Hi, robotics labs keep asking us for one machine that drives across a gravel yard, goes through a door and picks something up. I'd like a tracked robot with a six-axis arm and a two-finger gripper, about 50 a year. Build cost should stay under €35,000 each, with no more than €10,000 of tooling in total. The labs also want to open any arm joint themselves and get at its electronics.

It should do 1.5 m/s, climb 30° and have 80 mm under its belly when standing. It must fit a 900 mm doorway, be no longer than 1.2 m without the arm, and weigh under 230 kg. It runs on 48 V, 1.3 hours at an average of 1.1 kW, and has to survive light rain. The arm lifts 5 kg between the fingers at full stretch, reaches at least 0.8 m from the shoulder to the last wrist axis, and picks things off the floor 0.5 m ahead of the tracks. The gripper opens to at least 85 mm and squeezes with 160 N. If power goes, neither the arm nor the load may drop. One stop button must kill tracks and arm even if one power switch sticks, while the computer stays on.

Some things are fixed. The tool face is ISO 9409-1-50-4-M6. At the nose goes the labs' usual lidar: 103 mm across, 72 mm high, 1/4-20 thread underneath, two 4 mm pin holes on an 88.9 mm circle. There are two depth cameras, 90 x 25 x 25 mm with two M3 holes 45 mm apart, one at the nose and one on the hand. How you make it and who you buy from is up to you.

# The design

## What slope and stretch demand

I plan on 192 kg, but size drive and springs for 210 kg, because that estimate may prove low.

- **Slope:** 210 × 9.81 × (sin 30° + 0.1 cos 30°) = 1210 N. At the track cords' 76.5 mm radius, shared by two sprockets, that is 46 N m each.
- **Arm:** the pads' centre can lie 1.09 m from the shoulder, so 5 kg takes 54 N m. The arm's own weight adds an estimated 85 N m.

## Where the arm stands, and other choices

| Choice | Taken | Alternative | Why it loses |
|---|---|---|---|
| Arm's place | at the nose, 257 mm ahead of centre | centre | floor reach falls from 0.56 to about 0.3 m |
| Arm | own joints | bought arm | labs must get into every joint |
| Joint sizes | large ×3, small ×3 | one size | larger motors and reducers add 1.4 kg per wrist: 32 N m more at a shoulder with no margin |
| Wheels | sprung arms | fixed axles | every stone lifts the whole frame, arm and lidar |
| Hull | welded steel | welded aluminium | lighter, but the mass limit doesn't need it and the price aim does not favour it |
| Covers | printed | moulded | moulds would eat the tooling budget |

The shoulder stands almost over the front road wheels, so the stretched arm tips the robot with about 140 N m. The other 168 kg or so, if centred, resist with 168 × 9.81 × 0.26 = 430 N m.

Nose down on a slope, both get worse. At 10°, even if those 168 kg had their centre as high as the enclosure's lid, 168 × 9.81 × (0.26 cos 10° − 0.63 sin 10°) = 242 N m would resist. The arm and its load tip with 170 N m there, 30 of them because the shoulder leans forward. So above 10° the arm stays folded.

## Tracks that carry and climb

Each side has an idler, an approach wheel, three road wheels and two carrier rollers. The front arm carries the approach wheel and first road wheel; two trailing arms carry the others. Six springs push with 525 N each as fitted. By their levers, a trailing wheel carries 525 × 106/169 = 329 N and a front one 525 × 50/69 = 380 N, or about 211 kg in all. The wheels rise 27 mm in front and 31 mm behind.

The sprocket has ten teeth for a 48.1 mm track pitch. Its shaft runs in two 6205 bearings 55 mm apart. At the 95 N m peak, the 16.5 mm left beside its inner keyway sees about 108 MPa in shear, so it is 42CrMo4. The key presses on the drum with 8640 N over 65 mm², 133 MPa, which calls for 7075-T6.

## Torque, axis by axis

| Axis | Needs, N m | Gives, N m |
|---|---|---|
| Sprocket | 46 | 3.2 × 16 × 0.92 = 47 |
| Base, on a 30° slope | 70 | 140 |
| Shoulder | 139 | motor 1.9 × 101 × 0.75 = 144; reducer 140 |
| Elbow | about 64 | 140 |
| Wrist 1 | about 20 | motor 0.32 × 100 × 0.70 = 22; reducer 27 |
| Wrist 2 | about 17 | 22 |
| Wrist 3 | only off-centre loads | 22 |
| Grip screw | 0.9 | 1.1 |

Every joint has a frameless motor, a strain-wave reducer with a crossed-roller bearing, and a hollow shaft for the wires. A sprung pin drops between lobes on the rotor when power goes. The upper arm is an 84 mm tube. Where its wall is 2.5 mm, the 200 N m peak gives 16 MPa, against a yield of about 240; the glued ends have yet to be tested.

## A grip that stays shut

A Tr8x1.5 screw pulls a two-sided rack that turns both finger cranks. With the fingers closed, 160 N on a 55 mm link and a 14 mm gear radius makes 2 × 160 × 55/14 = 1260 N in the screw. Its thread angle is only 3.8°, so friction holds the grip without power. A sprung knee keeps the pads parallel until the work stops the inner link; then the tips curl in.

## Pieces for fifty robots

| Pieces | Material | Process and what it asks |
|---|---|---|
| Hull, deck, skirts | steel S235 | laser, brake, weld; relief slits along the skirts' bends |
| Track frame plates | steel S355, 8 mm | laser |
| Bumper frame | steel S235 | square tube and two laser-cut plates, welded |
| Enclosure, lid, tray | aluminium 5052 | laser, brake; ends welded in |
| Wheel arms, pedestal, palm | aluminium 6061 | milled from plate |
| Joint housings, elbow | aluminium A356 | sand cast, then machined; 1° draft on the housings' branches, three patterns in all |
| Rotor shafts | steel C45 | turned |
| Joint flanges | aluminium 7075 | turned, then milled |
| Caps, fender noses, lidar hood | PA12 | nylon powder printing |
| Finger gears and rack | 42CrMo4 | cut teeth |

Tracks, motors, reducers, bearings, battery, converters, computer, display, stern bumper and sensors are bought.

## Power, stop and wires

The battery holds 48 V × 30 Ah = 1.44 kWh. A 100 A fuse and two contactors in series feed tracks and arm. The stop button has a contact in each coil's circuit, so either contactor is enough. The vehicle board won't close them again while a mirror contact reports one welded. The key switch feeds the computer separately.

When the stern bumper is pressed, or its lead breaks, the vehicle board has the track drivers halt the tracks and set the brakes, then opens both contactors, even if a driver doesn't obey. Opened first, they would let the robot roll freely down a slope until the brakes bite. The board then closes them for driving forward only. The board also reads a tilt sensor on the hull's floor. Above 10° the arm controller lets the arm do nothing but fold, and the board holds the tracks until it has.

Arm wires run from board to board through the joints' bores and twist there over ±175°. AWG 10 wires feed the three large joints; a 15 A fuse protects the thinner ones to the wrists.

## Building and opening it

1. Weld the hull, bolt on the track frames, and fit the drives.
2. Lay each sprocket drum in its track and slide both on from the side, with the idler drawn back and the outer wheel discs off.
3. Fit electronics, rear panel, deck, battery, front plate and skirts, then the stern bumper, pedestal and enclosure.
4. Build each joint on the bench. Hang it on by keyholes, push in two keys, and tighten the bolts through the gap with an open spanner. The upper arm's collars are screwed on instead.
5. Plug the wires and put on the caps; the gripper goes on last.

A joint's board lies under a cap with three screws. The battery slides out through the bow, once the front plate and its four screws from below are out. Before the rear panel opens, the bumper's plug and six screws come out.

## Check against the brief

Two needs are missed: the model below still lacks the arm's joint stops and a bar on driving with the arm out, and no robot may go out until it has both.

| Target | Verdict |
|---|---|
| 1.5 m/s | met forward: 187.5 rpm gives 1.5 m/s; reverse is held to 0.2 m/s |
| 30° slope | to be tested: 47 against 46 N m by calculation leaves almost no margin, and grip and balance are open; it may need stronger motors, and the balance has to be worked out; a stretched arm could tip the robot there, so above 10° the tilt sensor keeps the arm folded, and stops the tracks if it isn't; that angle is worked out for a standing robot: a halt at (242 − 170)/(197 × 0.63) = 0.6 m/s² would tip it, so the controller must also bar driving with the arm out, which the model lacks, and sudden stops have to be tested |
| 80 mm belly clearance, standing | met: 97 mm under the screw heads; about 66 mm with the wheel arms at their upper stops |
| 900 mm door, 1.2 m length | met: 778 and 1146 mm, with the stern bumper |
| Under 230 kg | met by estimate: 192 kg, perhaps 210 |
| 48 V, 1.3 h at 1.1 kW | to be tested: 1.31 h on nominal capacity, no reserve for ageing, which would take a larger battery |
| Light rain | to be tested; seals at hatches and lid, enclosure vents face down |
| 5 kg at full stretch | to be tested: 139 of 140 N m, without the weight of the joint stops; 0.13 kg of them at the wrists uses up the rest, so the shoulder needs a stronger drive or a lighter arm |
| 0.8 m reach | met: 408 + 376 + 102.5 = 886.5 mm |
| Floor, 0.5 m ahead | met: 0.56 m |
| 85 mm opening, 160 N | opening met: 95 mm; force to be tested: 0.9 of 1.1 N m, on assumed friction |
| Nothing drops without power | to be tested: the screw locks the grip, and the brakes should hold the arm, but the shoulder's can let the hand settle about 11 mm before its pin meets a lobe; elbow and wrist 1 add 7 and 3 mm, so the discs need more lobes unless the buyer allows it, and their slip torque has to be worked out |
| Stop with one switch stuck, computer on | to be tested: either contactor cuts both, and the computer has its own feed |
| Joint access | met: three screws |
| Tool face, lidar, cameras | met: four M6 on 50 mm, pilot 31.5; 1/4-20 screw and a dowel 44.45 mm off it; M3 screws 45 mm apart |
| 50 a year | not shown: the processes need no large tools, but hours and lead times for one robot a week have to be worked out |
| €35,000, €10,000 tooling | not costed, and quotes must come before release; printed covers, folded steel, shared joints and three casting patterns serve it |

These points stay open until the changes and tests named are done and the buyer has answered:

- The shoulder housing lies lower than the lid and meets the enclosure when the base turns more than 31° right, so the controller must fence that sector. Can the labs spare it? If not, the pedestal must grow.
- The arm has no hard stops. A control fault could wind the live wires until they tear and short, so each joint needs stops at ±175°, and the base one short of 31° right; their strength has to be worked out.
- The suspension has no dampers; its rocking on gravel has to be tested, and may call for them.
- The lidar's hood blocks its view to the rear. Backing up, the robot could run someone down, so a pressure-sensitive bumper, 776 mm wide, reaches 123 mm behind the tracks and stops them. It gives 40 mm. At 0.2 m/s a delay of 0.1 s uses up 20 mm, and the other 20 mm ask for 1 m/s². Above 10° reverse is held to 0.1 m/s. Down a 30° slope the halt then takes a grip of 0.60, where merely standing takes 0.58, so delay and halt have to be tested there. The foot of such a slope passes about 20 mm under the bumper. For that it hangs 200 mm up, and misses an arm or leg on the ground, so the robot may back up only while someone watches the ground behind it. If the buyer won't have that, it needs a sensor that sees the ground there.

design.py (build123d, millimetres) builds the pieces and their assembly, and ends with product, the parts list, where each made piece names the folder of its shop programs. Its other words: bodies: what moves as one, the first standing still; joins: how the copies of a body hold; joints: a tree, each at 0 in the pose drawn; stops: copies that meet at the end of a range; loops: pins that close a linkage; couples: gears, screws, belts and cables; followers: pushed along until they touch; rolls: how it runs on the floor; springs: their two ends; cables: drawn only; order: each copy with the way it comes from, and how far; show: about six seconds of the product at work; along: threaded on before the wire is fixed; bends: pressed aside as the other moves; yearly: how many are made in a year; spec: the ratings, loads, sizes and flows of such a product; drives: what moves each axis; tools: tool points with their payload. Part 1 of 5:

FILE: design.py
"""Tracked mobile manipulator: a sprung, rubber-tracked base with a six-axis collaborative arm and a two-finger gripper.

The nose points to -x, the robot's left side is -y. Sizes come first, then the pieces, then the order of assembly.
"""

from collections import defaultdict
from functools import cache
from math import acos, asin, atan2, cos, degrees, hypot, pi, radians, sin, sqrt, tan
from types import SimpleNamespace as Sizes

from build123d import *


# ---------------------------------------------------------------- sizes: threads and fits
PITCH = {3: 0.5, 4: 0.7, 5: 0.8, 6: 1, 8: 1.25, 10: 1.5, 12: 1.75, 20: 1.5, 22: 1}
CLEAR = {3: 3.4, 4: 4.5, 5: 5.5, 6: 6.6, 8: 9, 10: 11, 12: 13, 22: 22.5}
TIGHT, PINCH, SNUG, PLAY, BOND = 0.04, 0.02, 0.01, 0.05, 0.1  # on the diameter: pressed, a hole under its m6 dowel, a thin bearing's ring, running or piloted, glued
CLINCH = {4: (5.4, 7.9), 5: (6.4, 8.7)}  # a self-clinching nut's shank and body
BEARINGS = {6003: (17, 22.8, 35, 10), 6205: (25, 33.6, 52, 15), 6805: (25, 28.8, 37, 7), 6802: (15, 17.9, 24, 5),  # bore, inner ring, outside, width
            6703: (17, 19, 23, 4), 6700: (10, 11.8, 15, 4)}
SEATS = {number: round(sizes[2] - TIGHT / 2, 2) for number, sizes in BEARINGS.items()}  # N7

# ---------------------------------------------------------------- sizes: running gear, as (x, z)
TRACK_Y, TRACK_W, BELT, TREAD, LUG_H, CROWN_Y = 270, 150, 10, 12, 20, 38
LUG_ROW, LUG_W, CORD = 31, 16, 4  # the belt keeps its pitch at its cords, so far out from its inner face
ROAD_D, IDLER_D, ROLLER_D, SPROCKET_D = 100, 130, 75, 145
ROAD_Z = BELT + TREAD + ROAD_D / 2
ROAD_X = (-260, -11, 260)
IDLER, APPROACH, SPROCKET = (-424, 223), (-351, 125), (417.5, 162)
CARRIERS = ((-280, 260), (230, 260))
DISC_IN, DISC_WEB, DISC_OUT, WASHER_T = 42, 54, 62, 12  # from the track's middle
HUB_W, HUB_D, BARREL_D, AXLE_END = 40, 48, 38, 81
FRAME_GAP, FRAME_T, PIN_D, BUSH_D = 42, 8, 16, 20
ARM_L, ARM_DROP, ARM_W = 218, 39, 32  # a swing arm trails at this angle
FRONT_PIVOT, FRONT_PAD = (-329, 184), (39, -32)  # the front arm's pivot, and from it the foot of its spring
FRONT_DROP = 45  # the slope of the front arm's length
ARM_PAD, ARM_STOP, FRONT_STOP, STOP_R = (112, 20), 7, -160, 38  # on a swing arm; the stop pins' angles and their distance from the pivot
SWING, FRONT_SWING = 10, 18  # degrees, which lift the wheels by 31 and 27
SPRING_D, SPRING_WIRE, SPRING_FITTED, SPRING_FREE, SPRING_RISE = 35, 5, 80, 96, 40  # 525 N as fitted: the six just carry the robot
SEAT_POCKET, SEAT_SCREW, BUMP_STOP = 4, 7, (22, 55)
BLOCK_BOLTS, BLOCK_TAIL, CARRIER_DIP = (43, 62), 72, 15
TENSION, BRIDGE_T = (-7, 12), 16  # the idler's travel along x
SPANNER_WINDOW = (-322, -299), (208, 240)  # beside the tension bolt's head and lock nut
BRIDGE_X = IDLER[0] + BLOCK_TAIL + TENSION[1] + BRIDGE_T / 2
POSTS = ((-135, 225), (282, 224), (-75, 215), (45, 198))
SPROCKET_TEETH, RING_PCD, DRUM_BORE, DRUM_END, RING_T = 10, 120, 78, 49, 3
TOOTH_L, DRUM_FLOOR, DRUM_RECESS = 29, 8, 70
AXLE_FLANGE, O_RING, O_RING_GROOVE = 106, (95, 2), (2.7, 1.5)  # the ring's bore and cord, the groove's width and depth
AXLE_PCD, AXLE_HOUSING_L, SHAFT_IN, SHAFT_D, KEY_L = 82, 70, -70, 22, 32
AXLE_SPIGOT, AXLE_BEARINGS = 62, (-7, 48)  # the spigot passes the hull and centres the gearbox; where each bearing begins

# ---------------------------------------------------------------- sizes: hull and skirts
HULL_Y, HULL_T, HULL_FLOOR, HULL_TOP, HULL_REAR, HULL_LIP = 170, 4, 100, 344, 472, 135
BOW_X, BOW_RAKE, COVER_T, BULKHEAD_T, LIP_X = -350, 20, 3, 6, -367
BOW_BULKHEAD, GASKET, GASKET_FREE = (3.6, 230), 1, 1.5  # the bulkhead's foot and top, up the plate; a gasket as fitted and free
DECK_T, DECK_Y, DECK_KNEE, DECK_SLOPE, DECK_NOSE_L = 4, 181, -372, 15, (29, 53)  # the nose slopes down from its knee, so far at its corners and in its middle
DECK_Z = HULL_TOP + DECK_T
BOW_SCREWS = ((156, 206), (156, 31), (64, 20))  # y, and the way up the plate
REAR_SCREWS = ((154, 122), (154, 222), (154, 322), (52, 119), (52, 331))
PANEL_Z, PANEL_STEP, AERIAL_Z = 268, 55, 190
BUMPER_X, BUMPER_Z, BUMPER_W, BUMPER_H, BUMPER_D, BUMPER_T = 525, 225, 776, 50, 80, 5  # clear of the tracks, and of the foot of a 30 degree slope; the last: its frame's plates
BUMPER_SCREW_X, BUMPER_SCREW_Z, BUMPER_BOLT_Y, BUMPER_LEAD = (360, 408, 456), 310, (-360, -120, 120, 360), (80, 245)  # the last: y and z of its lead and socket
SKIRT_T, SKIRT_SCREW_Y, SKIRT_SCREW_X, DECK_TAIL_X = 2.5, 150, (-340, -180, -20, 140, 280), 440
DECK_NOSE_SCREWS = ((22, 158), (28, 69))  # the way down the slope, and y
SKIRT_SECTION = ((138, DECK_Z), (DECK_Y, DECK_Z), (207, 378.5), (329, 378.5), (371.5, 349), (371.5, 177.5), (358, 138))
SKIRT_EDGE = ((-372, 347), (-219, 179), (-204, 138), (82, 138), (228, 179), (311, 211), (328, 236), (328, 347))
FENDER_FRONT, FENDER_CHIN, FENDER_REAR = -323, -350, 300
NOSE_BROW, NOSE_TIP, NOSE_FOOT, NOSE_ARCH, LOUVRE = -341, -377, 348.5, 364, (2, 4.4, 3)  # the last: a louvre's height, pitch and depth
SLITS = ((-256, -151), (-73, 28), (103, 203))
SLOT_TOP, SLOT_LEAN, SLOT_W, SLOTS = 308, 40, 15, ((-145, 81), (-85, 60), (-27, 41))  # x at the top, height
HANDLE_X, HANDLE_L, HANDLE_HOLES = (-192, 168), 178, 150
GRILLE_AT, GRILLE_SCREWS, BADGE_AT = (-200, 253), ((-35, 40), (42, -40)), (188, 292)
VENT_X, VENT_Y, VENT_HOLES = (-194, 157), 264, 90
STIFFENER_X, STIFFENER_Z, NOSE_SCREW_Y = (-270, 72, 307), 263, (225, 303)
STIFFENER_T, STAYS, STAY_D, STAY_SPIGOT, STAY_FLOOR = 4, POSTS[:2], 22, 19, 5
RAIL, RAIL_H, RAIL_Y, RAIL_FROM, RAIL_TO, RAIL_SCREW_X, SLOT_LIP, SLOT_DEPTH = 30, 20, 100, -345, 400, (-305, -145, 30, 370), 2, 9
RAIL_Z, RAIL_BORES, RAIL_BORE_D, RAIL_CAP_L = DECK_Z + RAIL_H, ((-10.5, 5), (10.5, 5)), 5, 16
DUCT_X, DUCT_D, RISER_D, RISERS = 270, 50, 5, ((-6, -12), (-12, -4), (-12, 6), (6, -12), (6, 12))

# ---------------------------------------------------------------- sizes: pedestal and enclosure
J1_X, PEDESTAL_Z, PEDESTAL_Y, PLATE_T, TOP_T = -257, 492, 92, 10, 12
BASE_Z = RAIL_Z + PLATE_T
PEDESTAL_BOLTS, CHEEK_TOP_X, CHEEK_FOOT_X, WEB_X, WEB_SCREW_Y = (-325, -125), (-325, -185), (-300, -150), (-305, -178), 62
LIDAR_X, LIDAR_D, LIDAR_H, LIDAR_PINS = -405, 103, 72, 88.9
HOOD_Y, HOOD_Z, HOOD_T, HOOD_FOOT_X, HOOD_FRONT, HOOD_BACK, HOOD_WALL = 58, 454, 8, (-338, -321), -446, (-311, -350), 4  # its back leans from the first x to the second
NOSE_CAMERA, CAMERA_MOUNT_X, CAMERA_HOLES, BRACKET_Y, BRACKET_T = (-475, 479), -437, 45, 30, 3
BOX_FRONT, BOX_REAR, BOX_Y, BOX_FLOOR, BOX_TOP, BOX_T, BOX_CHAMFER, LID_CHAMFER = -95, 396, 345, 404, 628, 2, 24, 28
BOX_POST_X, TRAY_X, TRAY_T, PORT_Z = (-35, 335), (-48, 349), 5, 513
TRAY_Z = BOX_FLOOR + BOX_T + TRAY_T
LID_RAIL_Y, LID_RAIL_H, LID_SCREW_X, LID_RAIL_SCREW_X = 90, 15, (-62, 363), (-12, 313)
LID_CORNER_Y, LID_SEAL, LID_SEAL_FREE, LID_SEAL_W, BOX_LIP = 280, 2, 3, 12, 11
TRUNK_D, COAX_D, PORT_CABLES, DISPLAY_LEAD_D = 12, 3, ((0, 14), (-10, 14)), 5
PULL_AT, ANTENNA_AT, ANTENNA_H, LID_DUCT_X = (0, 210), (360, 207), 176, 310
STAND_AT, DISPLAY_TILT, VESA = (255, 700), 28, 75
HINGE_Y, HINGE_Z, HINGE_W, HINGE_R, LEAF_T, LEAF_SCREWS = 78, 640, 48, 5, 2.5, (16, -32, 10.5)  # the last: their y, and their z in the fixed and the moving leaf
KEYBOARD_TOP, KEYBOARD_H, KEYBOARD_T, KEYBOARD_BACK = 666, 130, 34, 7
# Bought boxes on the hull's floor and on the tray: length, width, height, screws, places
HULL_UNITS = {"Track driver": (110, 110, 45, 4, [(85, -68), (85, 68)]), "Contactor": (50, 50, 70, 2, [(215, 0), (215, 51)]),
              "Main fuse": (70, 46, 35, 2, [(215, -51)]), "Radio receiver": (40, 26, 16, 2, [(430, 0)]), "Tilt sensor": (40, 26, 16, 2, [(430, -55)])}
TRAY_UNITS = {"Arm controller": (300, 186, 130, 4, [(150, 205)]), "Computer": (210, 180, 75, 4, [(80, -205)]), "Router": (110, 90, 30, 2, [(273, -245)]),
              "CAN adapter": (60, 36, 20, 2, [(280, -150)]), "Arm supply": (90, 70, 40, 2, [(30, 0)]), "24 V converter": (90, 70, 35, 2, [(160, 45)]), "12 V converter": (90, 70, 35, 2, [(160, -45)])}
EAR, EAR_T = 14, 4
BATTERY, BATTERY_X, RUNNER, RUNNER_X = (340, 240, 140), -160, 30, (-338, 10)
CONTROL_X, CONTROL_SIZE, CONTROL_HOLES, BOARD_T = 345, (110, 80), (100, 70), 1.6
CONTROL_PLUGS = {"supply": (-46, -18), "contactor 1": (-46, 0), "contactor 2": (-46, 18), "left driver": (-28, -33), "computer": (0, -33), "switch": (28, -33),
                 "right driver": (-28, 33), "receiver": (0, 33), "display": (28, 33), "stop": (46, -12), "socket": (46, 12), "tilt": (46, -26), "bumper": (46, 26)}

# ---------------------------------------------------------------- sizes: arm
SHOULDER_H, UPPER_ARM, FOREARM, ELBOW_OFFSET, TOOL_OFFSET = 122, 408, 376, 121.5, 94
POSE = Sizes(base=15, shoulder=115, forearm=11, wrist=-1.5, hand=0)  # from straight ahead and upright
TRAVEL, DRAFT = 175, 1  # the upper arm's first housing lies lower than the lid, and meets the enclosure past -31 of the base: the controller fences that sector
# A module's z is its axis, with the cap at +z and the output at -z
LARGE = Sizes(
    name="Large", d=116, branch=112, blend=3, out=71, side=69.5, lip=4, rim=49, slant=11, top=82, cavity=108,
    flange=106, play=0.15, stretch=2.5, plate=6, hub=84, nose=-59.5, bolt=5, bolts=10, bolt_pcd=94, bolt_l=16, washer=(9, 1), keyhole=9.6, twist=14, key=(5, 10), key_angle=80,
    hat=True, ratio=101, gear=110, spline=(-59, -49), wave=(-56.5, -49), spline_d=85, cup=63, pilot=(66, 1.2), race=88,
    gear_screw=4, gear_screws=12, gear_pcd=102, gear_l=30, gear_head=-47, spline_screw=4, spline_screws=16, spline_pcd=75, spline_l=25,
    bearing=6805, seal=(33, 4), inner_seal=(22, 30, 4), front=-15, stator=(-8, 22), stator_d=85, rotor_d=51, ledge=26, cover_t=6, spigot=3,
    shaft=28.5, shaft_bore=19, tube=17, tube_bore=14, tube_bearing=6703, carrier=28, brake=(60, 50, 3), clip=(22.9, 1.2), post_r=46, post=25, cap_post=15, board=100, board_t=2.4, board_hole=16,
    duct=(48.5, 9), well=(30, 26), ribs=(20, 41, 10), phase=(33, 8), phase_wire=2.4, solenoid=(33, 16, 14), pin=5, collar=32, rated=140, peak=200, speed=150,
    plugs={"duct power": (27, 15), "duct data": (26, 65), "coax": (16, 100), "tube power": (25, 152), "tube data": (22, 200), "wrist power": (19, 325), "motor": (33, 285), "brake": (36, 105), "encoder": (36, 225)})
SMALL = Sizes(
    name="Small", d=76, branch=72, blend=2, out=60, side=42.5, lip=3, rim=30, slant=13, top=54, cavity=69,
    flange=69, play=PLAY, stretch=1.5, plate=4.5, hub=50, nose=-51.5, bolt=3, bolts=8, bolt_pcd=59, bolt_l=10, washer=(6, 0.5), keyhole=7, twist=17, key=(4, 8), key_angle=100,
    hat=False, ratio=-100, gear=62, spline=(-53.5, -41.5), wave=(-36.5, -28.5), bore=11, cup=43.6, pilot=(20, 2.8), race=38,
    gear_screw=3, gear_screws=10, gear_pcd=56, gear_l=25, gear_head=-45, spline_screw=4, spline_screws=8, spline_pcd=27, spline_l=10,
    bearing=6802, seal=(21, 3), inner_seal=(10, 14, 3), front=-18, stator=(-14, 6), stator_d=50, rotor_d=29, ledge=9, cover_t=5, spigot=2,
    shaft=17.5, shaft_bore=11, tube=10, tube_bore=8, tube_bearing=6700, carrier=18, brake=(32, 25, 2), clip=(13.4, 1), post_r=28.5, post=20, cap_post=10, board=64, board_t=BOARD_T, board_hole=10,
    duct=(30.5, 7), well=(18, 15), ribs=(12, 25, 4.5), phase=(19, 5), phase_wire=1.3, solenoid=(19, 12, 10), pin=4, collar=20, rated=22, peak=34, speed=180,
    plugs={"duct power": (14.5, 12), "duct data": (16.5, 58), "coax": (10, 97), "tube power": (15.5, 149), "tube data": (14, 190), "motor": (17.5, 274), "brake": (19.5, 105), "encoder": (20, 207)})
GEAR_SEAT, HAT_T, CAP_WALL, TUBE_STOP, LEAD_IN = -27, 3, 2.5, 1, 0.4
BRAKE_LIFT, BRAKE_SPRING, BRAKE_COLLAR, BRAKE_STROKE, PRELOAD = 2, 0.8, 2, 3, 0.6  # the last: a wave washer as fitted
CARRIER_GRIP, CARRIER_LIP, RING_H, ENCODER_H = 3, 0.6, 2, 10
POST_ANGLE, COVER_ANGLE, SOLENOID_ANGLE, READER_ANGLE, PHASE_ANGLE = 60, 30, 105, 225, 335
OUTPUT_RING, OUTPUT_READER, OUTPUT_GAP, FLANGE_LIP = (30, 21, 1.5), (28, 2), 0.5, 1
TUBE_STAY_ANGLE, TUBE_STAY, TUBE_STAY_W, TUBE_STAY_EYE = 165, (34, 51), 16, 24  # the second: where its leg stands and its foot ends
PLUG_PITCH = {"stud": 12, "power": 3.5, "data": 2, "coax": 6}
FOOT_D, FOOT_T, FOOT_PCD, FOOT_SOCKET_Z = 172, 22, 146, 35
UPPER_TUBE, FORE_TUBE, TUBE_WALL, TUBE_SEAT, COLLAR_L, COLLAR_SEAT, ELBOW_TOP = 84, 72, 3, 20, 24, 7, 74
ELBOW_AXIS = LARGE.out - ELBOW_OFFSET
TOOL_L = TOOL_OFFSET - SMALL.out
ISO_PCD, ISO_PILOT, ISO_FACE = 50, 31.5, 63  # ISO 9409-1-50-4-M6
TOOL_FLOOR, TOOL_BOARD, TOOL_WELL, TOOL_HOLES, TOOL_SOCKET_Z = -16, 46, 30, 36, -9
TOOL_PLUGS = {"power": (11, 0), "data": (-10, 0)}

# ---------------------------------------------------------------- sizes: gripper; z along the tool, fingers at +x and -x
ADAPTER_T, ROOT_X, EAR_X, EAR_TOP, EAR_SCREW = 10, 31, 42, 28, (6.5, 19)
PALM_T, PALM_SHOULDER, PALM_SEAT, PALM_SCREWS, PALM_EDGE = 24, 18, 13, ((25, 38), (26, 66)), 2
CRANK_AT, LINK_AT, LINK_L, FINGER_TRAVEL = (22, 100), (12.5, 117), 55, 47.5
FINGER_OPEN = degrees(asin(FINGER_TRAVEL / LINK_L))
LINK_T, LINK_W, LINK_WAIST, LINK_WEB, FINGER_W, SIDE_PLAY = 5, 10, 8, (14, 32), 22, 0.3  # the web lies so far along the inner link
POST_PIVOT, POST_ARM, POST_LINK, POST_D, POST_LINK_T, POST_LINK_W = (27, 136), 22.5, 40, 7, 3, 8  # two links carry each post ahead of the palm
KNUCKLE_TOP, KNUCKLE_T, KNUCKLE_FORK = 19, 11, 8
GEAR_W, GEAR_TEETH, MODULE, BACKLASH, RACK_TEETH = 12, 28, 1, 0.1, 7
KNEE, DRIVE_PIN = (20, 22), 8.5  # a crank's knee and its drive pin, from its pivot
KNEE_STOP, KNEE_SPRING, KNEE_TRAVEL = 20, 26, 25  # the stop pin's angle from the coupler, the spring pin's distance from the knee, degrees
COUPLER_TAIL, FAR_STOP = 11.5, 13  # from the knee: the coupler's tail, and the pin that it meets at the end of the knee's travel
GEARHEAD, MOTOR_Z, SCREW_D, SCREW_LEAD, NUT, NUT_FLAT = 36, (22, 78), 8, 1.5, (11, 20), 5
TIP_SCREW, PAD_Z, BRIDGE_H, CAMERA_DIP = (13, 5.5), (8, 44), 54, 20

ALU, ALU_SHEET, ALU_CAST, STEEL, PLATE, SHAFT, FREE_CUTTING = "aluminium 6061-T6", "aluminium 5052-H32", "aluminium A356", "mild steel S235", "structural steel S355", "steel C45", "free-cutting steel 11SMnPb30"
BLACK, WHITE, ORANGE, ANODISED, GUNMETAL, PLASTIC, RUBBER = "#1b1b1c paint", "white paint", "#ee7a18 paint", "#202022 anodised aluminium", "#4a4a4c anodised aluminium", "#1e1e1f plastic", "black rubber"
X, Y, Z = Vector(1, 0, 0), Vector(0, 1, 0), Vector(0, 0, 1)
UP = (Align.CENTER, Align.CENTER, Align.MIN)
SIDES = {"left": -1, "right": 1}

# ---------------------------------------------------------------- tools of the drawing board
PIECES = {}


def made(name, material, finish, **more):
    """Enters a piece that the shop makes."""
    PIECES[name] = {"folder": name.lower().replace(" ", "_"), "material": material, "finish": finish, **more}
    return cache


def bought(name, sold_as, finish, grams, **more):
    """Enters a piece that is bought."""
    PIECES[name] = {"bought": sold_as, "finish": finish, "grams": grams, **more}
    return cache


def at(origin, way=Z, across=None):
    """A place at origin whose z points along way."""
    return Plane(origin=origin, x_dir=across, z_dir=way).location


def axis_of(place):
    return Plane(place).z_dir


def point(place, *xyz):
    return (place * Pos(*xyz)).position


def polar(r, angle):
    return r * cos(radians(angle)), r * sin(radians(angle))


def polar3(angle):
    """A direction in the plane of x and z."""
    return Vector(cos(radians(angle)), 0, sin(radians(angle)))


def turned(spot, angle):
    return shifted(polar(spot[0], angle), polar(spot[1], angle + 90))


def shifted(a, b):
    return a[0] + b[0], a[1] + b[1]


def circle_of(pcd, count, z=0, start=0, way=Z):
    return [at((*polar(pcd / 2, start + 360 * k / count), z), way) for k in range(count)]


def outline(corners, radius=0, plane=Plane.XY):
    """A face from corners (x, y) or (x, y, radius)."""
    points, edges, ends = [Vector(c[0], c[1]) for c in corners], [], []
    for k, p in enumerate(points):
        r = corners[k][2] if len(corners[k]) > 2 else radius
        a, b = (points[k - 1] - p).normalized(), (points[(k + 1) % len(points)] - p).normalized()
        half = acos(max(-1, min(1, a.dot(b)))) / 2
        ends.append((p + a * r / tan(half), p + b * r / tan(half)))
        if r:
            edges.append(Edge.make_three_point_arc(ends[-1][0], p + (a + b).normalized() * (r / sin(half) - r), ends[-1][1]))
    edges += [Edge.make_line(p[1], q[0]) for p, q in zip(ends, ends[1:] + ends[:1]) if (p[1] - q[0]).length > 1e-6]
    face = Face(Wire(edges))
    return plane * (face if face.normal_at().Z > 0 else -face)


def round_about(circles):
    """A face whose edge runs counterclockwise round circles (x, y, radius); a negative radius makes a hollow."""
    pairs = list(zip(circles, circles[1:] + circles[:1]))
    leave = [degrees(atan2(b[1] - a[1], b[0] - a[0]) - acos((a[2] - b[2]) / hypot(b[0] - a[0], b[1] - a[1]))) for a, b in pairs]
    edges = []
    for k, (a, b) in enumerate(pairs):
        turn = (leave[k] - leave[k - 1]) % 360 - 360 * (a[2] < 0)
        arc = [shifted(a, polar(a[2], leave[k - 1] + share * turn)) for share in (0, 0.5, 1)]
        edges += [Edge.make_three_point_arc(*arc), Edge.make_line(arc[2], shifted(b, polar(b[2], leave[k])))]
    return Face(Wire(edges))


def mirrored(half):
    """Corners of a shape that is symmetric about y = 0, from those on one side."""
    return [*half, *((c[0], -c[1], *c[2:]) for c in reversed(half))]


def across(half, radius=0):
    """An outline that is symmetric about x = 0."""
    return outline([*half, *((-c[0], *c[1:]) for c in reversed(half))], radius)


def lathe(corners):
    """A half section about z, from corners (radius, z) or (radius, z, chamfer)."""
    points = []
    for k, c in enumerate(corners):
        p = Vector(c[0], c[1])
        near = [(Vector(*corners[j % len(corners)][:2]) - p).normalized() for j in (k - 1, k + 1)]
        points += [p + way * c[2] for way in near] if len(c) > 2 else [p]
    return outline([(p.X, p.Y) for p in points], plane=Plane.XZ)


def ring(outside, inside, z0, z1, chamfer=0):
    edge = (chamfer,) if chamfer else ()
    return lathe([(inside / 2, z0), (outside / 2, z0, *edge), (outside / 2, z1, *edge), (inside / 2, z1)])


def block(x, y, z):
    return Solid.make_box(x[1] - x[0], y[1] - y[0], z[1] - z[0], Plane((x[0], y[0], z[0])))


def rod(d, start, way, length):
    return Solid.make_cylinder(d / 2, length, Plane(origin=start, z_dir=way))


def sink(places, corners):
    tool = Solid.revolve(lathe(corners), 360, Axis.Z)
    add([place * tool for place in places], mode=Mode.SUBTRACT)


def holes(places, d, depth, above=0):
    """Flat-ended or through holes, down each place's z."""
    sink(places, [(0, above), (d / 2, above), (d / 2, -depth), (0, -depth)])


def tapped(places, d, depth):
    """Blind threads, with the tap drill's run-out and point."""
    core, deep = (d - PITCH[d]) / 2, depth + 3 * PITCH[d]
    sink(places, [(0, 0), (d / 2, 0), (d / 2, -depth), (core, -depth), (core, -deep), (0, -deep - 0.6 * core)])


def counterbored(places, d, depth, head):
    """Holes for cap screws; each place is the seat of a head."""
    wide = {3: 6, 4: 7.5, 5: 9.5, 6: 11, 8: 14}[d] / 2
    sink(places, [(0, head), (wide, head), (wide, 0), (CLEAR[d] / 2, 0), (CLEAR[d] / 2, -depth), (0, -depth)])


def threads(places, d, depth, male=False, pitch=None):
    return [{"male": male, "d": d, "pitch": pitch or PITCH[d], "from": list(p.position), "to": list(point(p, 0, 0, -depth))} for p in places]


class Fold:
    """A sheet bent to a section. The metal lies left of the line through the corners; each flat has a plane whose x runs along the bends."""

    def __init__(self, corners, t, r, plane=Plane.YZ):
        points = [plane.from_local_coords(c) for c in corners]
        ways = [(b - a).normalized() for a, b in zip(points, points[1:])]
        self.t, self.r = t, r
        self.turns = [degrees(atan2(a.cross(b).dot(plane.z_dir), a.dot(b))) for a, b in zip(ways, ways[1:])]
        backs = [0, *((r + t * (a > 0)) * tan(radians(abs(a) / 2)) for a in self.turns), 0]
        self.planes = [Plane(p + w * b, plane.z_dir, plane.z_dir.cross(w)) for p, w, b in zip(points, ways, backs)]
        self.lengths = [(q - p).length - a - b for p, q, a, b in zip(points, points[1:], backs, backs[1:])]

    def flat(self, k, corners):
        return Solid.extrude(outline(corners, plane=self.planes[k]), self.planes[k].z_dir * self.t)

    def strip(self, k, a, b):
        return self.flat(k, [(a, 0), (b, 0), (b, self.lengths[k]), (a, self.lengths[k])])

    def bend(self, k, a, b):
        end, turn = self.lengths[k], self.turns[k]
        edge = Face(Wire.make_polygon([(a, end, 0), (b, end, 0), (b, end, self.t), (a, end, self.t)]))
        return self.planes[k] * Solid.revolve(edge, abs(turn), Axis((0, end, self.r + self.t), X) if turn > 0 else Axis((0, end, -self.r), -X))

    def whole(self, a, b):
        return [self.strip(k, a, b) for k in range(len(self.lengths))] + [self.bend(k, a, b) for k in range(len(self.turns))]


# ---------------------------------------------------------------- standard parts
def hexagon(flats, z=0):
    return outline([polar(flats / sqrt(3), 60 * k) for k in range(6)], plane=Plane.XY.offset(z))


def shank(d, length):
    tip = min(0.12 * d, 0.6)
    return [(0, -length), (d / 2, -length, tip), (d / 2, 0)]


@cache
def make_cap_screw(d, length):
    head, key = {3: (5.5, 2.5), 4: (7, 3), 5: (8.5, 4), 6: (10, 5), 8: (13, 6), 10: (16, 8)}[d]
    with BuildPart() as p:
        revolve(lathe([*shank(d, length), (head / 2, 0), (head / 2, d, d / 10), (0, d)]))
        extrude(hexagon(key, d), -0.55 * d, mode=Mode.SUBTRACT)
    return p.part


@cache
def make_button_screw(d, length):
    head, key, high = {3: 5.7, 4: 7.6, 5: 9.5, 6: 10.5}[d], {3: 2, 4: 2.5, 5: 3, 6: 4}[d], 0.55 * d
    with BuildPart() as p:
        revolve(lathe([*shank(d, length), (head / 2, 0), (head / 2, 0.15 * high), (0.45 * head, 0.4 * high), (0.21 * head, high), (0, high)]))
        extrude(hexagon(key, high), -0.6 * high, mode=Mode.SUBTRACT)
    return p.part


@cache
def make_hex_bolt(d, length, washer=(0, 0)):
    flats, high = {3: (5.5, 2), 5: (8, 3.5), 8: (13, 5.3), 10: (16, 6.4)}[d]
    with BuildPart() as p:
        revolve(lathe([*shank(d, length - washer[1]), (0, 0)]))  # a captive washer takes up part of the length
        if washer[1]:
            revolve(ring(washer[0], 0, 0, washer[1]))
        extrude(hexagon(flats, washer[1]), high)
    return p.part


@cache
def make_set_screw(d, length):
    with BuildPart() as p:
        revolve(lathe([*shank(d, length), (0, 0)]))
        extrude(hexagon(d / 2), -d / 2, mode=Mode.SUBTRACT)
    return p.part


@cache
def make_tapping_screw(d, length):
    with BuildPart() as p:
        revolve(lathe([(0, -length), (0.3, -length), (d / 2, 0.8 * d - length), (d / 2, 0), (2.75, 0), (2.75, 1.4), (1.8, 2.4), (0, 2.4)]))
    return p.part


@cache
def make_dowel(d, length):
    with BuildPart() as p:
        revolve(ring(d, 0, 0, length, d / 10))
    return p.part


@cache
def make_nut(d, thin=False):
    flats, high = {8: (13, 6.8), 10: (16, 8.4)}[d]
    with BuildPart() as p:
        extrude(hexagon(flats), d / 2 if thin else high)
        Hole(d / 2)
    return p.part


@cache
def make_lock_nut(d):
    flats, nut, high = {8: (13, 6.8, 9.2), 12: (18, 10.8, 14.4)}[d]
    with BuildPart() as p:
        extrude(hexagon(flats), nut)
        revolve(lathe([(0, nut), (0.47 * flats, nut), (0.4 * flats, high), (0, high)]))
        Hole(d / 2)
    return p.part


@cache
def make_clinch_nut(d):
    neck, body = CLINCH[d]
    with BuildPart() as p:
        revolve(lathe([(d / 2, -0.9), (neck / 2, -0.9), (neck / 2, 0), (body / 2, 0), (body / 2, 2), (d / 2, 2)]))
    return p.part


@cache
def make_washer(d):
    with BuildPart() as p:
        revolve(ring(2 * d, d + 0.3, 0, 1))
    return p.part


@cache
def make_insert(d, length):
    with BuildPart() as p:
        revolve(ring(d + 1, d, -length, 0))
    return p.part


def ball_track(number, r):
    half = BEARINGS[number][3] / 2
    return [(r, half - 1), (r + 1, half), (r, half + 1)] * (number in (LARGE.bearing, SMALL.bearing))


@cache
def make_inner_ring(number):
    bore, middle, _, width = BEARINGS[number]
    with BuildPart() as p:
        revolve(lathe([(bore / 2, 0), (middle / 2, 0), *ball_track(number, middle / 2 + 0.2), (middle / 2, width), (bore / 2, width)]))
    return p.part


@cache
def make_outer_ring(number):
    _, middle, outside, width = BEARINGS[number]
    with BuildPart() as p:
        revolve(lathe([(outside / 2, 0, 0.3), (middle / 2 + 0.25, 0), *ball_track(number, middle / 2 + 0.25), (middle / 2 + 0.25, width), (outside / 2, width, 0.3)]))
    return p.part


def lip_seal(shaft, outside, width):
    wall = min(1, (outside - shaft) / 5)
    with BuildPart() as p:
        revolve(lathe([(shaft / 2, 0), (outside / 2, 0), (outside / 2, width), (outside / 2 - wall, width), (outside / 2 - wall, 1), (shaft / 2 + wall, 1), (shaft / 2 + wall, width), (shaft / 2, width)]))
    return p.part


def standoff(length):
    with BuildPart() as p:
        extrude(hexagon(5.5), length)
        revolve(lathe([*shank(3, 4), (0, 0)]))
        holes([Pos(0, 0, length)], 3, 6)
    return p.part


def standoff_entry(length):
    return bought(f"Standoff M3x{length}", f"hexagon standoff M3 x {length}, male and female", "brass", round(0.2 * length), material="brass",
                  threads=threads([Pos()], 3, 4, True) + threads([Pos(0, 0, length)], 3, 6))


@standoff_entry(10)
def make_standoff_m3x10():
    return standoff(10)


@standoff_entry(15)
def make_standoff_m3x15():
    return standoff(15)


@standoff_entry(20)
def make_standoff_m3x20():
    return standoff(20)


@standoff_entry(25)
def make_standoff_m3x25():
    return standoff(25)


@bought("Panel nut", "panel nut M22x1", "zinc steel", 6, threads=threads([Pos(0, 0, 4)], 22, 4))
def make_panel_nut():
    with BuildPart() as p:
        extrude(hexagon(26), 4)
        Hole(11)
    return p.part


@bought("Slot nut", "T-slot nut M6, slot 8", "zinc steel", 9, threads=threads([Pos(0, 0, 1.5)], 6, 6))
def make_slot_nut():
    with BuildPart() as p:
        extrude(outline([(-7.5, -2.5), (-5.5, -4.5), (5.5, -4.5), (7.5, -2.5), (7.5, 0), (3.85, 0), (3.85, 1.5), (-3.85, 1.5), (-3.85, 0), (-7.5, 0)], plane=Plane.YZ), 9, both=True)
        Hole(3)
    return p.part


def grommet(d, wall):
    with BuildPart() as p:
        revolve(lathe([(d / 2 - 2, -1.5), (d / 2 + 1.5, -1.5), (d / 2 + 1.5, 0), (d / 2, 0), (d / 2, wall), (d / 2 + 1.5, wall), (d / 2 + 1.5, wall + 1.5), (d / 2 - 2, wall + 1.5)]))
    return p.part


def cable_entry(d, wall, cables):
    """A grommet that is closed by a membrane, which grips each cable (diameter, place)."""
    with BuildPart() as p:
        add([grommet(d, wall), rod(d - 2, (0, 0, 0), Z, wall)])
        for lead_d, spot in cables:
            holes([Pos(*spot, wall)], lead_d, wall)
    return p.part


@bought("Deck grommet", "membrane cable entry 50 x 4, IP65, grips each cable", RUBBER, 14, material="rubber EPDM")
def make_deck_grommet():
    return cable_entry(DUCT_D, DECK_T, [(RISER_D, spot) for spot in RISERS])


@bought("Wall grommet", "grommet 50 x 2", RUBBER, 4, material="rubber EPDM")
def make_wall_grommet():
    return grommet(DUCT_D, BOX_T)


@bought("Port grommet", "membrane cable entry 50 x 2, IP65, grips each cable", RUBBER, 9, material="rubber EPDM")
def make_port_grommet():
    return cable_entry(DUCT_D, BOX_T, zip((TRUNK_D, COAX_D), PORT_CABLES))


@bought("Lid grommet", "membrane cable entry 20 x 2, IP65, grips its cable", RUBBER, 2, material="rubber EPDM")
def make_lid_grommet():
    return cable_entry(20, BOX_T, [(DISPLAY_LEAD_D, (0, 0))])


# ---------------------------------------------------------------- running gear; flat pieces lie in their own xy as (x, z)
def swing_arms():
    """Each arm's piece, pivot, turn and travel; and in its own frame its wheels, stop pin, spring pad and spring axis."""
    from_pivot = lambda x, z: turned((x - FRONT_PIVOT[0], z - FRONT_PIVOT[1]), FRONT_DROP)
    front = Sizes(piece="Front arm", pivot=FRONT_PIVOT, turn=-FRONT_DROP, swing=FRONT_SWING, stop=FRONT_STOP + FRONT_DROP, pad=turned(FRONT_PAD, FRONT_DROP), lean=polar(1, SPRING_RISE + FRONT_DROP),
                  wheels={"approach wheel": from_pivot(*APPROACH), "road wheel 1": from_pivot(ROAD_X[0], ROAD_Z)})
    return [front, *(Sizes(piece="Swing arm", pivot=shifted((x, ROAD_Z), polar(-ARM_L, -ARM_DROP)), turn=-ARM_DROP, swing=SWING, stop=ARM_STOP, pad=ARM_PAD,
                           lean=polar(1, SPRING_RISE + ARM_DROP), wheels={f"road wheel {k}": (ARM_L, 0)}) for k, x in enumerate(ROAD_X[1:], 2))]


def on_arm(arm, spot, along=0):
    return shifted(arm.pivot, turned((spot[0] + along * arm.lean[0], spot[1] + along * arm.lean[1]), arm.turn))


def wheel_blocks():
    """Centre and tail direction of the idler's and the carrier rollers' blocks."""
    return [(IDLER, 0), (CARRIERS[0], -CARRIER_DIP), (CARRIERS[1], 180 + CARRIER_DIP)]


def frame_studs():
    """Where screws stand in the inner frame plate, to take pins, seats and blocks, and then the outer plate."""
    spots = [s for a in swing_arms() for s in (a.pivot, on_arm(a, a.pad, SPRING_FITTED + SEAT_SCREW))]
    return spots + [shifted(c, polar(r, turn)) for c, turn in wheel_blocks()[1:] for r in BLOCK_BOLTS] + [(BRIDGE_X, IDLER[1] + dz) for dz in (-12, 12)]


def stop_pins():
    return [on_arm(a, polar(STOP_R, a.stop)) for a in swing_arms()]


def track_path():
    """The belt's inner face: for each wheel its centre, radius, and the directions at which the belt meets and leaves it."""
    wheels = [(SPROCKET, SPROCKET_D), (CARRIERS[1], ROLLER_D), (CARRIERS[0], ROLLER_D), (IDLER, IDLER_D), (APPROACH, ROLLER_D), ((ROAD_X[0], ROAD_Z), ROAD_D), ((ROAD_X[2], ROAD_Z), ROAD_D)]
    leave = [degrees(atan2(b[1] - a[1], b[0] - a[0]) - acos((da - db) / 2 / hypot(b[0] - a[0], b[1] - a[1]))) for (a, da), (b, db) in zip(wheels, wheels[1:] + wheels[:1])]
    return [(c, d / 2, leave[k - 1], leave[k - 1] + (leave[k] - leave[k - 1]) % 360) for k, (c, d) in enumerate(wheels)]


def track_line(out):
    path, edges = track_path(), []
    for (c, r, meet, leave), (after, next_r, _, _) in zip(path, path[1:] + path[:1]):
        arc = [shifted(c, polar(r + out, a)) for a in (meet, (meet + leave) / 2, leave)]
        edges += [Edge.make_three_point_arc(*arc), Edge.make_line(arc[2], shifted(after, polar(next_r + out, leave)))]
    return edges


def track_stations(phase=0):
    """One place a pitch along the cords, from where the belt meets the sprocket: on its inner face, z outward, y across."""
    edges = track_line(CORD)
    length = sum(e.length for e in edges)
    count, places = round(length / (pi * (SPROCKET_D + 2 * CORD) / SPROCKET_TEETH)), []
    for k in range(count):
        left = (k + phase) * length / count
        for edge in edges:
            if left <= edge.length:
                along = edge.tangent_at(left / edge.length)
                places.append(at(edge.position_at(left / edge.length), along.cross(Z), along) * Pos(0, 0, -CORD))
                break
            left -= edge.length
    return places


def tread_block(corners):
    foot = outline(corners).outer_wire()
    return Solid.make_loft([Pos(0, 0, BELT - 3) * foot, Pos(0, 0, BELT + TREAD) * foot.offset_2d(-7, Kind.INTERSECTION)], ruled=True)


@cache
def guide_lug():
    return Solid.extrude(outline([(-15, 3), (-4.5, -LUG_H), (4.5, -LUG_H), (15, 3)], plane=Plane.XZ.offset(-LUG_W / 2)), -Y * LUG_W)


@bought("Track", "endless rubber track 150 x 48.1 x 46 lugs, cords 4 from the inner face", "#2a2a2b rubber", 5600, material="rubber NR")
def make_track():
    crown = [(CROWN_Y, BELT + TREAD + 1), (TRACK_W / 2, BELT - 1), (TRACK_W / 2, 0)]
    crown = Solid.extrude(outline([*crown, *((-y, z) for y, z in reversed(crown))], plane=Plane.YZ.offset(-30)), X * 60)
    shoulders = [tread_block([(-17, s * 26), (6, s * 23), (19, s * 72), (-8, s * 72)]) & crown for s in (1, -1)]
    bar = tread_block([(-11, -31), (11, -31), (11, 31), (-11, 31)])
    with BuildPart() as p:
        extrude(Face(Wire(track_line(BELT)), [Wire(track_line(0))]), TRACK_W / 2, both=True)
        chamfer([e for f in p.faces().filter_by(Axis.Z) for e in f.outer_wire().edges()], 5)
        add([place * Pos(0, s * LUG_ROW) * guide_lug() for place in track_stations() for s in (1, -1)])
        add([place * b for place in track_stations(0.15) for b in shoulders])
        add([place * bar for place in track_stations(0.52)])
    return p.part


def wheel_disc(d, dish, hole=0, pcd=0, barrel=0):
    bore, hub = BEARINGS[6003][0] / 2 + 0.01, 11.25
    neck = [(hub, HUB_W / 2 + 1.5), (barrel / 2, HUB_W / 2 + 1.5, 1), (barrel / 2, DISC_IN)] if barrel else [(hub, DISC_IN)]
    with BuildPart() as p:
        revolve(lathe([(bore, HUB_W / 2, 0.5), (hub, HUB_W / 2), *neck, (d / 2, DISC_IN, 1.5), (d / 2, DISC_OUT, 1.5),
                       (dish / 2, DISC_OUT, 1), (dish / 2, DISC_WEB), (bore, DISC_WEB)]))
        if hole:
            holes(circle_of(pcd, 6, DISC_WEB, 30), hole, DISC_WEB - DISC_IN)
    return p.part


@made("Road disc", ALU, GUNMETAL)
def make_road_disc():
    return wheel_disc(ROAD_D, 86, 15, 66, BARREL_D)


@made("Idler disc", ALU, GUNMETAL)
def make_idler_disc():
    return wheel_disc(IDLER_D, 114, 17, 84)


@made("Roller disc", ALU, GUNMETAL)
def make_roller_disc():
    return wheel_disc(ROLLER_D, 62)


@made("Axle washer", ALU, "aluminium")
def make_axle_washer():
    with BuildPart() as p:
        revolve(ring(42, 12.5, 0, WASHER_T, 1))
    return p.part


@made("Wheel axle", SHAFT, "zinc steel")
def make_wheel_axle():
    seat, inner = BEARINGS[6003][0] / 2, HUB_W / 2 - BEARINGS[6003][3]
    half = [(11, inner), (seat, inner), (seat, DISC_WEB - 1, 0.5), (6, DISC_WEB - 1), (6, AXLE_END, 1.2), (0, AXLE_END)]
    with BuildPart() as p:
        revolve(lathe(mirrored(half)))
    return p.part


def wheel_seats(centre, width):
    """Two 6003 seats back to back."""
    outside, inner = SEATS[6003] / 2, HUB_W / 2 - BEARINGS[6003][3]
    sink([Pos(*centre)], mirrored([(15, inner), (outside, inner), (outside, width / 2 - 0.5), (outside + 0.5, width / 2), (0, width / 2)]))


def stop_hole(arm):
    """Centre and diameter of the hole round the stop pin; its sides are the two stops."""
    return polar(STOP_R, arm.stop - arm.swing / 2), PIN_D + 4 * STOP_R * sin(radians(arm.swing / 4))


def arm_plate(arm, circles):
    centre, d = stop_hole(arm)
    with BuildPart() as p:
        extrude(round_about(circles), HUB_W / 2, both=True)
        for hub in arm.wheels.values():
            wheel_seats(hub, HUB_W)
        holes([Pos(0, 0, HUB_W / 2)], BUSH_D, HUB_W)
        holes([Pos(*centre, HUB_W / 2)], d, HUB_W)
        tapped([at((*arm.pad, 0), (*arm.lean, 0))], 6, 8)
    return p.part


def pad_end(arm, along, r):
    """The round in which the spring's pad ends."""
    return arm.pad[0] + along * arm.lean[1] - r * arm.lean[0], arm.pad[1] - along * arm.lean[0] - r * arm.lean[1], r


@made("Swing arm", ALU, GUNMETAL)
def make_swing_arm():
    arm, blend = swing_arms()[1], 12
    below, above = ((ARM_L - 2 * blend, s * (ARM_W / 2 + blend), -blend) for s in (-1, 1))
    return arm_plate(arm, [(0, 0, ARM_W / 2), below, (ARM_L, 0, HUB_D / 2), above, pad_end(arm, 19, -20), pad_end(arm, -19, 20)])


@made("Front arm", ALU, GUNMETAL)
def make_front_arm():
    """A fork that carries the approach wheel and the first road wheel."""
    arm = swing_arms()[0]
    approach, road = ((*hub, HUB_D / 2) for hub in arm.wheels.values())
    return arm_plate(arm, [(0, 0, ARM_W / 2), (*stop_hole(arm)[0], 20), approach, (75, -58, -14), road, pad_end(arm, 19, 12), pad_end(arm, -19, -12)])


@made("Wheel block", ALU, ANODISED)
def make_wheel_block():
    with BuildPart() as p:
        extrude(outline([(-HUB_D / 2, 30, 24), (-HUB_D / 2, -30, 24), (BLOCK_TAIL, -11, 4), (BLOCK_TAIL, 11, 4)]), FRAME_GAP / 2, both=True)
        wheel_seats((0, 0), FRAME_GAP)
        holes([Pos(x, 0, FRAME_GAP / 2) for x in BLOCK_BOLTS], CLEAR[8], FRAME_GAP)
    return p.part


@made("Tension bridge", ALU, ANODISED)
def make_tension_bridge():
    with BuildPart() as p:
        Box(BRIDGE_T, 38, FRAME_GAP)
        holes([Pos(0, y, FRAME_GAP / 2) for y in (-12, 12)], CLEAR[8], FRAME_GAP)
        holes([at((BRIDGE_T / 2, 0, 0), X)], 10, BRIDGE_T)
    return p.part


@made("Spring seat", ALU, ANODISED)
def make_spring_seat():
    with BuildPart() as p:
        add(block((-22, 22), (-FRAME_GAP / 2, FRAME_GAP / 2), (-2 * SEAT_SCREW, SEAT_POCKET)))
        holes([Pos(0, 0, SEAT_POCKET)], SPRING_D + 2, SEAT_POCKET)
        holes([at((0, FRAME_GAP / 2, -SEAT_SCREW), Y)], CLEAR[8], FRAME_GAP)
    return p.part


@made("Coil spring", "spring steel", "#c0202a paint")
def make_coil_spring():
    with BuildPart() as p:
        revolve(ring(SPRING_D, SPRING_D - 2 * SPRING_WIRE, 0, SPRING_FITTED))
    return p.part


@bought("Rubber buffer", "rubber buffer 22 x 20 with stud M6", RUBBER, 12, threads=threads([Pos()], 6, 6, True))  # centres the spring's foot
def make_rubber_buffer():
    with BuildPart() as p:
        revolve(lathe([*shank(6, 6), (11, 0), (11, 6), (7, 20), (0, 20)]))
    return p.part

@bought("Bump stop", "polyurethane spring 22 x 55, 80 Shore A", RUBBER, 25, material="TPU")  # meets the buffer after a third of the travel
def make_bump_stop():
    with BuildPart() as p:
        revolve(ring(BUMP_STOP[0], 0, 0, BUMP_STOP[1], 2))
    return p.part


@made("Frame pin", SHAFT, "zinc steel")
def make_frame_pin():
    with BuildPart() as p:
        revolve(ring(PIN_D, 8.5, -FRAME_GAP / 2, FRAME_GAP / 2, 0.5))
    return p.part


@made("Pivot bush", "phosphor bronze", "bronze")
def make_pivot_bush():
    with BuildPart() as p:
        revolve(ring(BUSH_D + TIGHT, PIN_D + 2 * PLAY, 0.1 - FRAME_GAP / 2, FRAME_GAP / 2 - 0.1, 0.5))
    return p.part


@made("Frame post", STEEL, "blackened steel")
def make_frame_post():
    length = TRACK_Y - FRAME_GAP / 2 - FRAME_T - HULL_Y
    with BuildPart() as p:
        revolve(ring(40, 0, 0, length, 1))
        tapped([Pos(0, 0, length), Rot(180, 0, 0)], 8, 20)
    return p.part


def frame_plate(screw_hole, window=None):
    """A beam under the top run, whose nose comes down in front of the first spring."""
    edge = [(-400, 242), (-340, 252), (-300, 252), (-290, 247), (-268, 247), (-252, 262), (-212, 260), (-170, 238), (120, 238), (162, 260), (202, 262), (222, 240), (298, 240), (298, 202),
            (150, 178), (-165, 178), (-192, 196), (-234, 196), (-249, 208), (-272, 212), (-303, 189), (-284, 154), (-345, 154), (-400, 160)]
    with BuildPart() as p:
        extrude(outline(edge, 5), FRAME_T / 2, both=True)
        if window:
            (left, right), (low, high) = window
            extrude(outline([(left, low), (right, low), (right, high), (left, high)], 5), FRAME_T, both=True, mode=Mode.SUBTRACT)
        holes([Pos(*s, FRAME_T / 2) for s in frame_studs() + stop_pins()], screw_hole, FRAME_T)
        holes([Pos(*s, FRAME_T / 2) for s in POSTS], CLEAR[8], FRAME_T)
        with BuildSketch():
            first, last = (x + travel for x, travel in zip(BLOCK_BOLTS, TENSION))
            with Locations(shifted(IDLER, ((first + last) / 2, 0))):
                SlotCenterToCenter(last - first, CLEAR[8])
        extrude(amount=FRAME_T, both=True, mode=Mode.SUBTRACT)
    return p.part


@made("Outer frame plate", PLATE, BLACK)
def make_outer_frame_plate():
    return frame_plate(CLEAR[8], SPANNER_WINDOW)


@made("Inner frame plate", PLATE, BLACK)
def make_inner_frame_plate():
    return frame_plate(8)


# ---------------------------------------------------------------- track drive; z points outward
HUB_START = AXLE_HOUSING_L + 1  # from the hull's side
HUB_BACK = HUB_START - (TRACK_Y - HULL_Y)  # from the drum's middle
SHAFT_END = TRACK_Y - HULL_Y + DRUM_FLOOR - 1
KEYWAY_TOP = SHAFT_D / 2 + 2.8
KEYS = ((SHAFT_D, HUB_START + 18), (20, SHAFT_IN + 26))  # shaft diameter and the key's middle; DIN 6885 6 x 6


@made("Sprocket drum", "aluminium 7075-T6", GUNMETAL)
def make_sprocket_drum():
    """The belt lies on its middle; a ring of teeth at each end takes a row of lugs. The axle housing reaches into its back."""
    back, r, pilot = -DRUM_END - RING_T, SPROCKET_D / 2, (DRUM_BORE - 4 * PLAY) / 2
    gap = Rot(0, 0, 180 / SPROCKET_TEETH) * outline(mirrored([(r - LUG_H - 3, 6.5, 6.5), (r + 3.5, 18.5)]))
    with BuildPart() as p:
        revolve(lathe([(SHAFT_D / 2, HUB_BACK, 0.3), (DRUM_RECESS / 2, HUB_BACK), (DRUM_RECESS / 2, back), (pilot, back, 0.5), (pilot, -DRUM_END), (r, -DRUM_END, 0.5), (r, DRUM_END, 0.5),
                       (DRUM_BORE / 2, DRUM_END), (DRUM_BORE / 2, DRUM_FLOOR), (SHAFT_D / 2, DRUM_FLOOR)]))
        for s in (1, -1):
            add([Pos(0, 0, s * DRUM_END) * Rot(0, 0, 360 * k / SPROCKET_TEETH) * Solid.extrude(gap, Z * -s * TOOTH_L) for k in range(SPROCKET_TEETH)], mode=Mode.SUBTRACT)
            tapped(circle_of(RING_PCD, SPROCKET_TEETH, s * DRUM_END, 0, Z * s), 6, 11)
        add(block((0, KEYWAY_TOP), (-3, 3), (HUB_BACK, DRUM_FLOOR)), mode=Mode.SUBTRACT)
    return p.part


@made("Sprocket ring", STEEL, "#4a4a4c paint")
def make_sprocket_ring():
    with BuildPart() as p:
        revolve(ring(SPROCKET_D, DRUM_BORE, 0, RING_T))
        holes(circle_of(RING_PCD, SPROCKET_TEETH, RING_T), CLEAR[6], RING_T)
    return p.part


@made("Drive shaft", "alloy steel 42CrMo4", "steel")
def make_drive_shaft():
    seat, width, (inner, outer) = BEARINGS[6205][0] / 2, BEARINGS[6205][3], AXLE_BEARINGS
    with BuildPart() as p:
        revolve(lathe([(0, SHAFT_IN), (9.99, SHAFT_IN, 1), (9.99, inner), (seat, inner, 0.5), (seat, inner + width), (15.5, inner + width), (15.5, outer), (seat, outer),
                       (seat, HUB_START, 0.5), (SHAFT_D / 2 - 0.01, HUB_START), (SHAFT_D / 2 - 0.01, SHAFT_END, 1), (0, SHAFT_END)]))
        tapped([Pos(0, 0, SHAFT_END)], 10, 20)
        for d, z in KEYS:
            with BuildSketch(Plane.YZ.offset(d / 2 - 3.5)):
                with Locations((0, z)):
                    SlotOverall(KEY_L, 6, rotation=90)
            extrude(amount=6, mode=Mode.SUBTRACT)
    return p.part


@bought("Shaft key", "parallel key DIN 6885 A 6x6x32", "steel", 9)
def make_shaft_key():
    with BuildPart() as p:
        with BuildSketch(Plane.YZ):
            SlotOverall(KEY_L, 6, rotation=90)
        extrude(amount=6)
    return p.part


@made("End washer", FREE_CUTTING, "blackened steel")
def make_end_washer():
    with BuildPart() as p:
        revolve(ring(40, CLEAR[10], 0, 5, 0.5))
    return p.part


@bought("Lock washer", "wedge-lock washer pair DIN 25201, 10.7 x 16.6 x 2.5", "zinc steel", 2)
def make_lock_washer():
    with BuildPart() as p:
        revolve(ring(16.6, 10.7, 0, 2.5))
    return p.part


@made("Axle housing", ALU, ANODISED)
def make_axle_housing():
    """The outer bearing is pressed against its shoulder; the inner one slides in after it, and the gearbox closes the bore."""
    (inner, outer), tight, loose = AXLE_BEARINGS, SEATS[6205] / 2, BEARINGS[6205][2] / 2 + 0.01
    deep, rim, spigot = outer + BEARINGS[6205][3], AXLE_FLANGE / 2, (AXLE_SPIGOT - PLAY) / 2
    with BuildPart() as p:
        revolve(lathe([(loose, inner, 0.5), (spigot, inner, 0.5), (spigot, 0), (rim, 0, 0.5), (rim, 10, 1), (33, 10), (33, AXLE_HOUSING_L, 1), (20, AXLE_HOUSING_L, 0.5), (20, deep),
                       (tight, deep), (tight, outer), (loose, outer - 3)]))
        holes(circle_of(AXLE_PCD, 4, 10, 45), CLEAR[8], 10)
        revolve(ring(O_RING[0] + 2 * O_RING_GROOVE[0], O_RING[0], 0, O_RING_GROOVE[1]), mode=Mode.SUBTRACT)
    return p.part


@bought("Axle ring seal", "O-ring 95 x 2, NBR 70", RUBBER, 1.2, material="rubber NBR")  # outside the screws, squeezed by a quarter
def make_axle_ring_seal():
    with BuildPart() as p:
        with Locations((0, 0, O_RING_GROOVE[1] - O_RING[1] / 2)):
            Torus(sum(O_RING) / 2, O_RING[1] / 2)
    return p.part


@bought("Sealing washer", "bonded seal M8, steel with NBR lip, 8.7 x 14 x 1", "zinc steel", 0.6)
def make_sealing_washer():
    with BuildPart() as p:
        revolve(ring(14, 8.7, 0, 1))
    return p.part


@bought("Axle seal", "radial shaft seal 25x40x7", RUBBER, 8, material="rubber NBR")
def make_axle_seal():
    return lip_seal(25, 40, 7)


TRACK_MOTOR = "brushless gear motor 48 V 1000 W 3000 rpm, 3.2 N m at 25 A, right-angle gearbox 16:1, encoder and spring brake"


@bought("Track motor", TRACK_MOTOR, "#55585c paint", 7900, threads=threads(circle_of(AXLE_PCD, 4, 0, 45), 8, 14))
def make_track_motor():
    with BuildPart() as p:
        extrude(outline([(-45, -45), (45, -45), (45, 45), (-45, 45)], 8), -90)
        add(rod(72, (-45, 0, -45), -X, 30))
        extrude(outline([(-40, -85), (40, -85), (40, -5), (-40, -5)], 12, Plane.YZ.offset(-75)), -135)
        add(rod(70, (-210, 0, -45), -X, 36))  # brake and encoder
        add([block((-185, -155), (s * 44 - 4, s * 44 + 4), (-60, -30)) for s in (1, -1)])  # plugs
        holes([Pos()], 36.1, 80)
        holes([Pos()], AXLE_SPIGOT, -AXLE_BEARINGS[0] - HULL_T)
        holes(circle_of(AXLE_PCD, 4, 0, 45), 8, 14)
    return p.part


@bought("Track motor sleeve", TRACK_MOTOR, "steel", 420)
def make_track_motor_sleeve():
    with BuildPart() as p:
        revolve(ring(36, 20, -79.9, AXLE_BEARINGS[0] + HULL_T - 0.5))
        add(block((0, 12.8), (-3, 3), (-80, 0)), mode=Mode.SUBTRACT)
    return p.part


# ---------------------------------------------------------------- hull
BOW = Plane((BOW_X, 0, HULL_FLOOR), -Y, (-cos(radians(BOW_RAKE)), 0, -sin(radians(BOW_RAKE))))  # the front plate's outer face
SLOPE = Plane((DECK_KNEE, 0, HULL_TOP), polar3(180 + DECK_SLOPE), polar3(90 + DECK_SLOPE))  # under the deck's nose; its x runs down the slope
BROW = Axis(SLOPE.origin, SLOPE.x_dir).intersect(BOW)  # where the front plate turns back
STERN = Plane((HULL_REAR + COVER_T, 0, 0), Y, X)
FLOOR_Z = HULL_FLOOR + HULL_T
AERIAL = STERN.location * Pos(0, AERIAL_Z)
BUMPER_PORT = STERN.location * Pos(*BUMPER_LEAD)
BATTERY_Z, RUNNER_Y = FLOOR_Z + RUNNER, BATTERY[1] / 2 - 25


def bow_screws():
    return [BOW.location * Pos(s * y, up) for y, up in BOW_SCREWS for s in (1, -1)]


def rear_screws():
    return [STERN.location * Pos(s * y, z) for y, z in REAR_SCREWS for s in (1, -1)]


def panel_places():
    return [STERN.location * Pos(PANEL_STEP * k, PANEL_Z) for k in range(-2, 3)]


def bumper_screws(s, out=0):
    """They hold the bumper's frame to a side of the hull."""
    return [at((x, s * (HULL_Y + out), BUMPER_SCREW_Z), Y * s) for x in BUMPER_SCREW_X]


def bumper_bolts(x):
    """They hold the bumper to its tube."""
    return [at((x, y, 0), -X) for y in BUMPER_BOLT_Y]


def deck_screws(xs, z):
    return [Pos(x, s * SKIRT_SCREW_Y, z) for x in xs for s in (1, -1)]


def deck_nose_screws(above):
    return [SLOPE.location * Pos(down, s * y, above) for down, y in DECK_NOSE_SCREWS for s in (1, -1)]


def ear_holes(length, width, _, count, places=((0, 0),), z=0):
    return [Pos(x + s * (length + EAR) / 2, y + dy, z) for x, y in places for s in (1, -1) for dy in ((0,) if count == 2 else (width / 2 - 12, 12 - width / 2))]


def battery_screws(way):
    return [at((a * (BATTERY[0] / 2 - 30), b * RUNNER_Y, 0), way) for a in (1, -1) for b in (1, -1)]


def control_holes(x=0, z=0):
    return [Pos(x + a * CONTROL_HOLES[0] / 2, b * CONTROL_HOLES[1] / 2, z) for a in (1, -1) for b in (1, -1)]
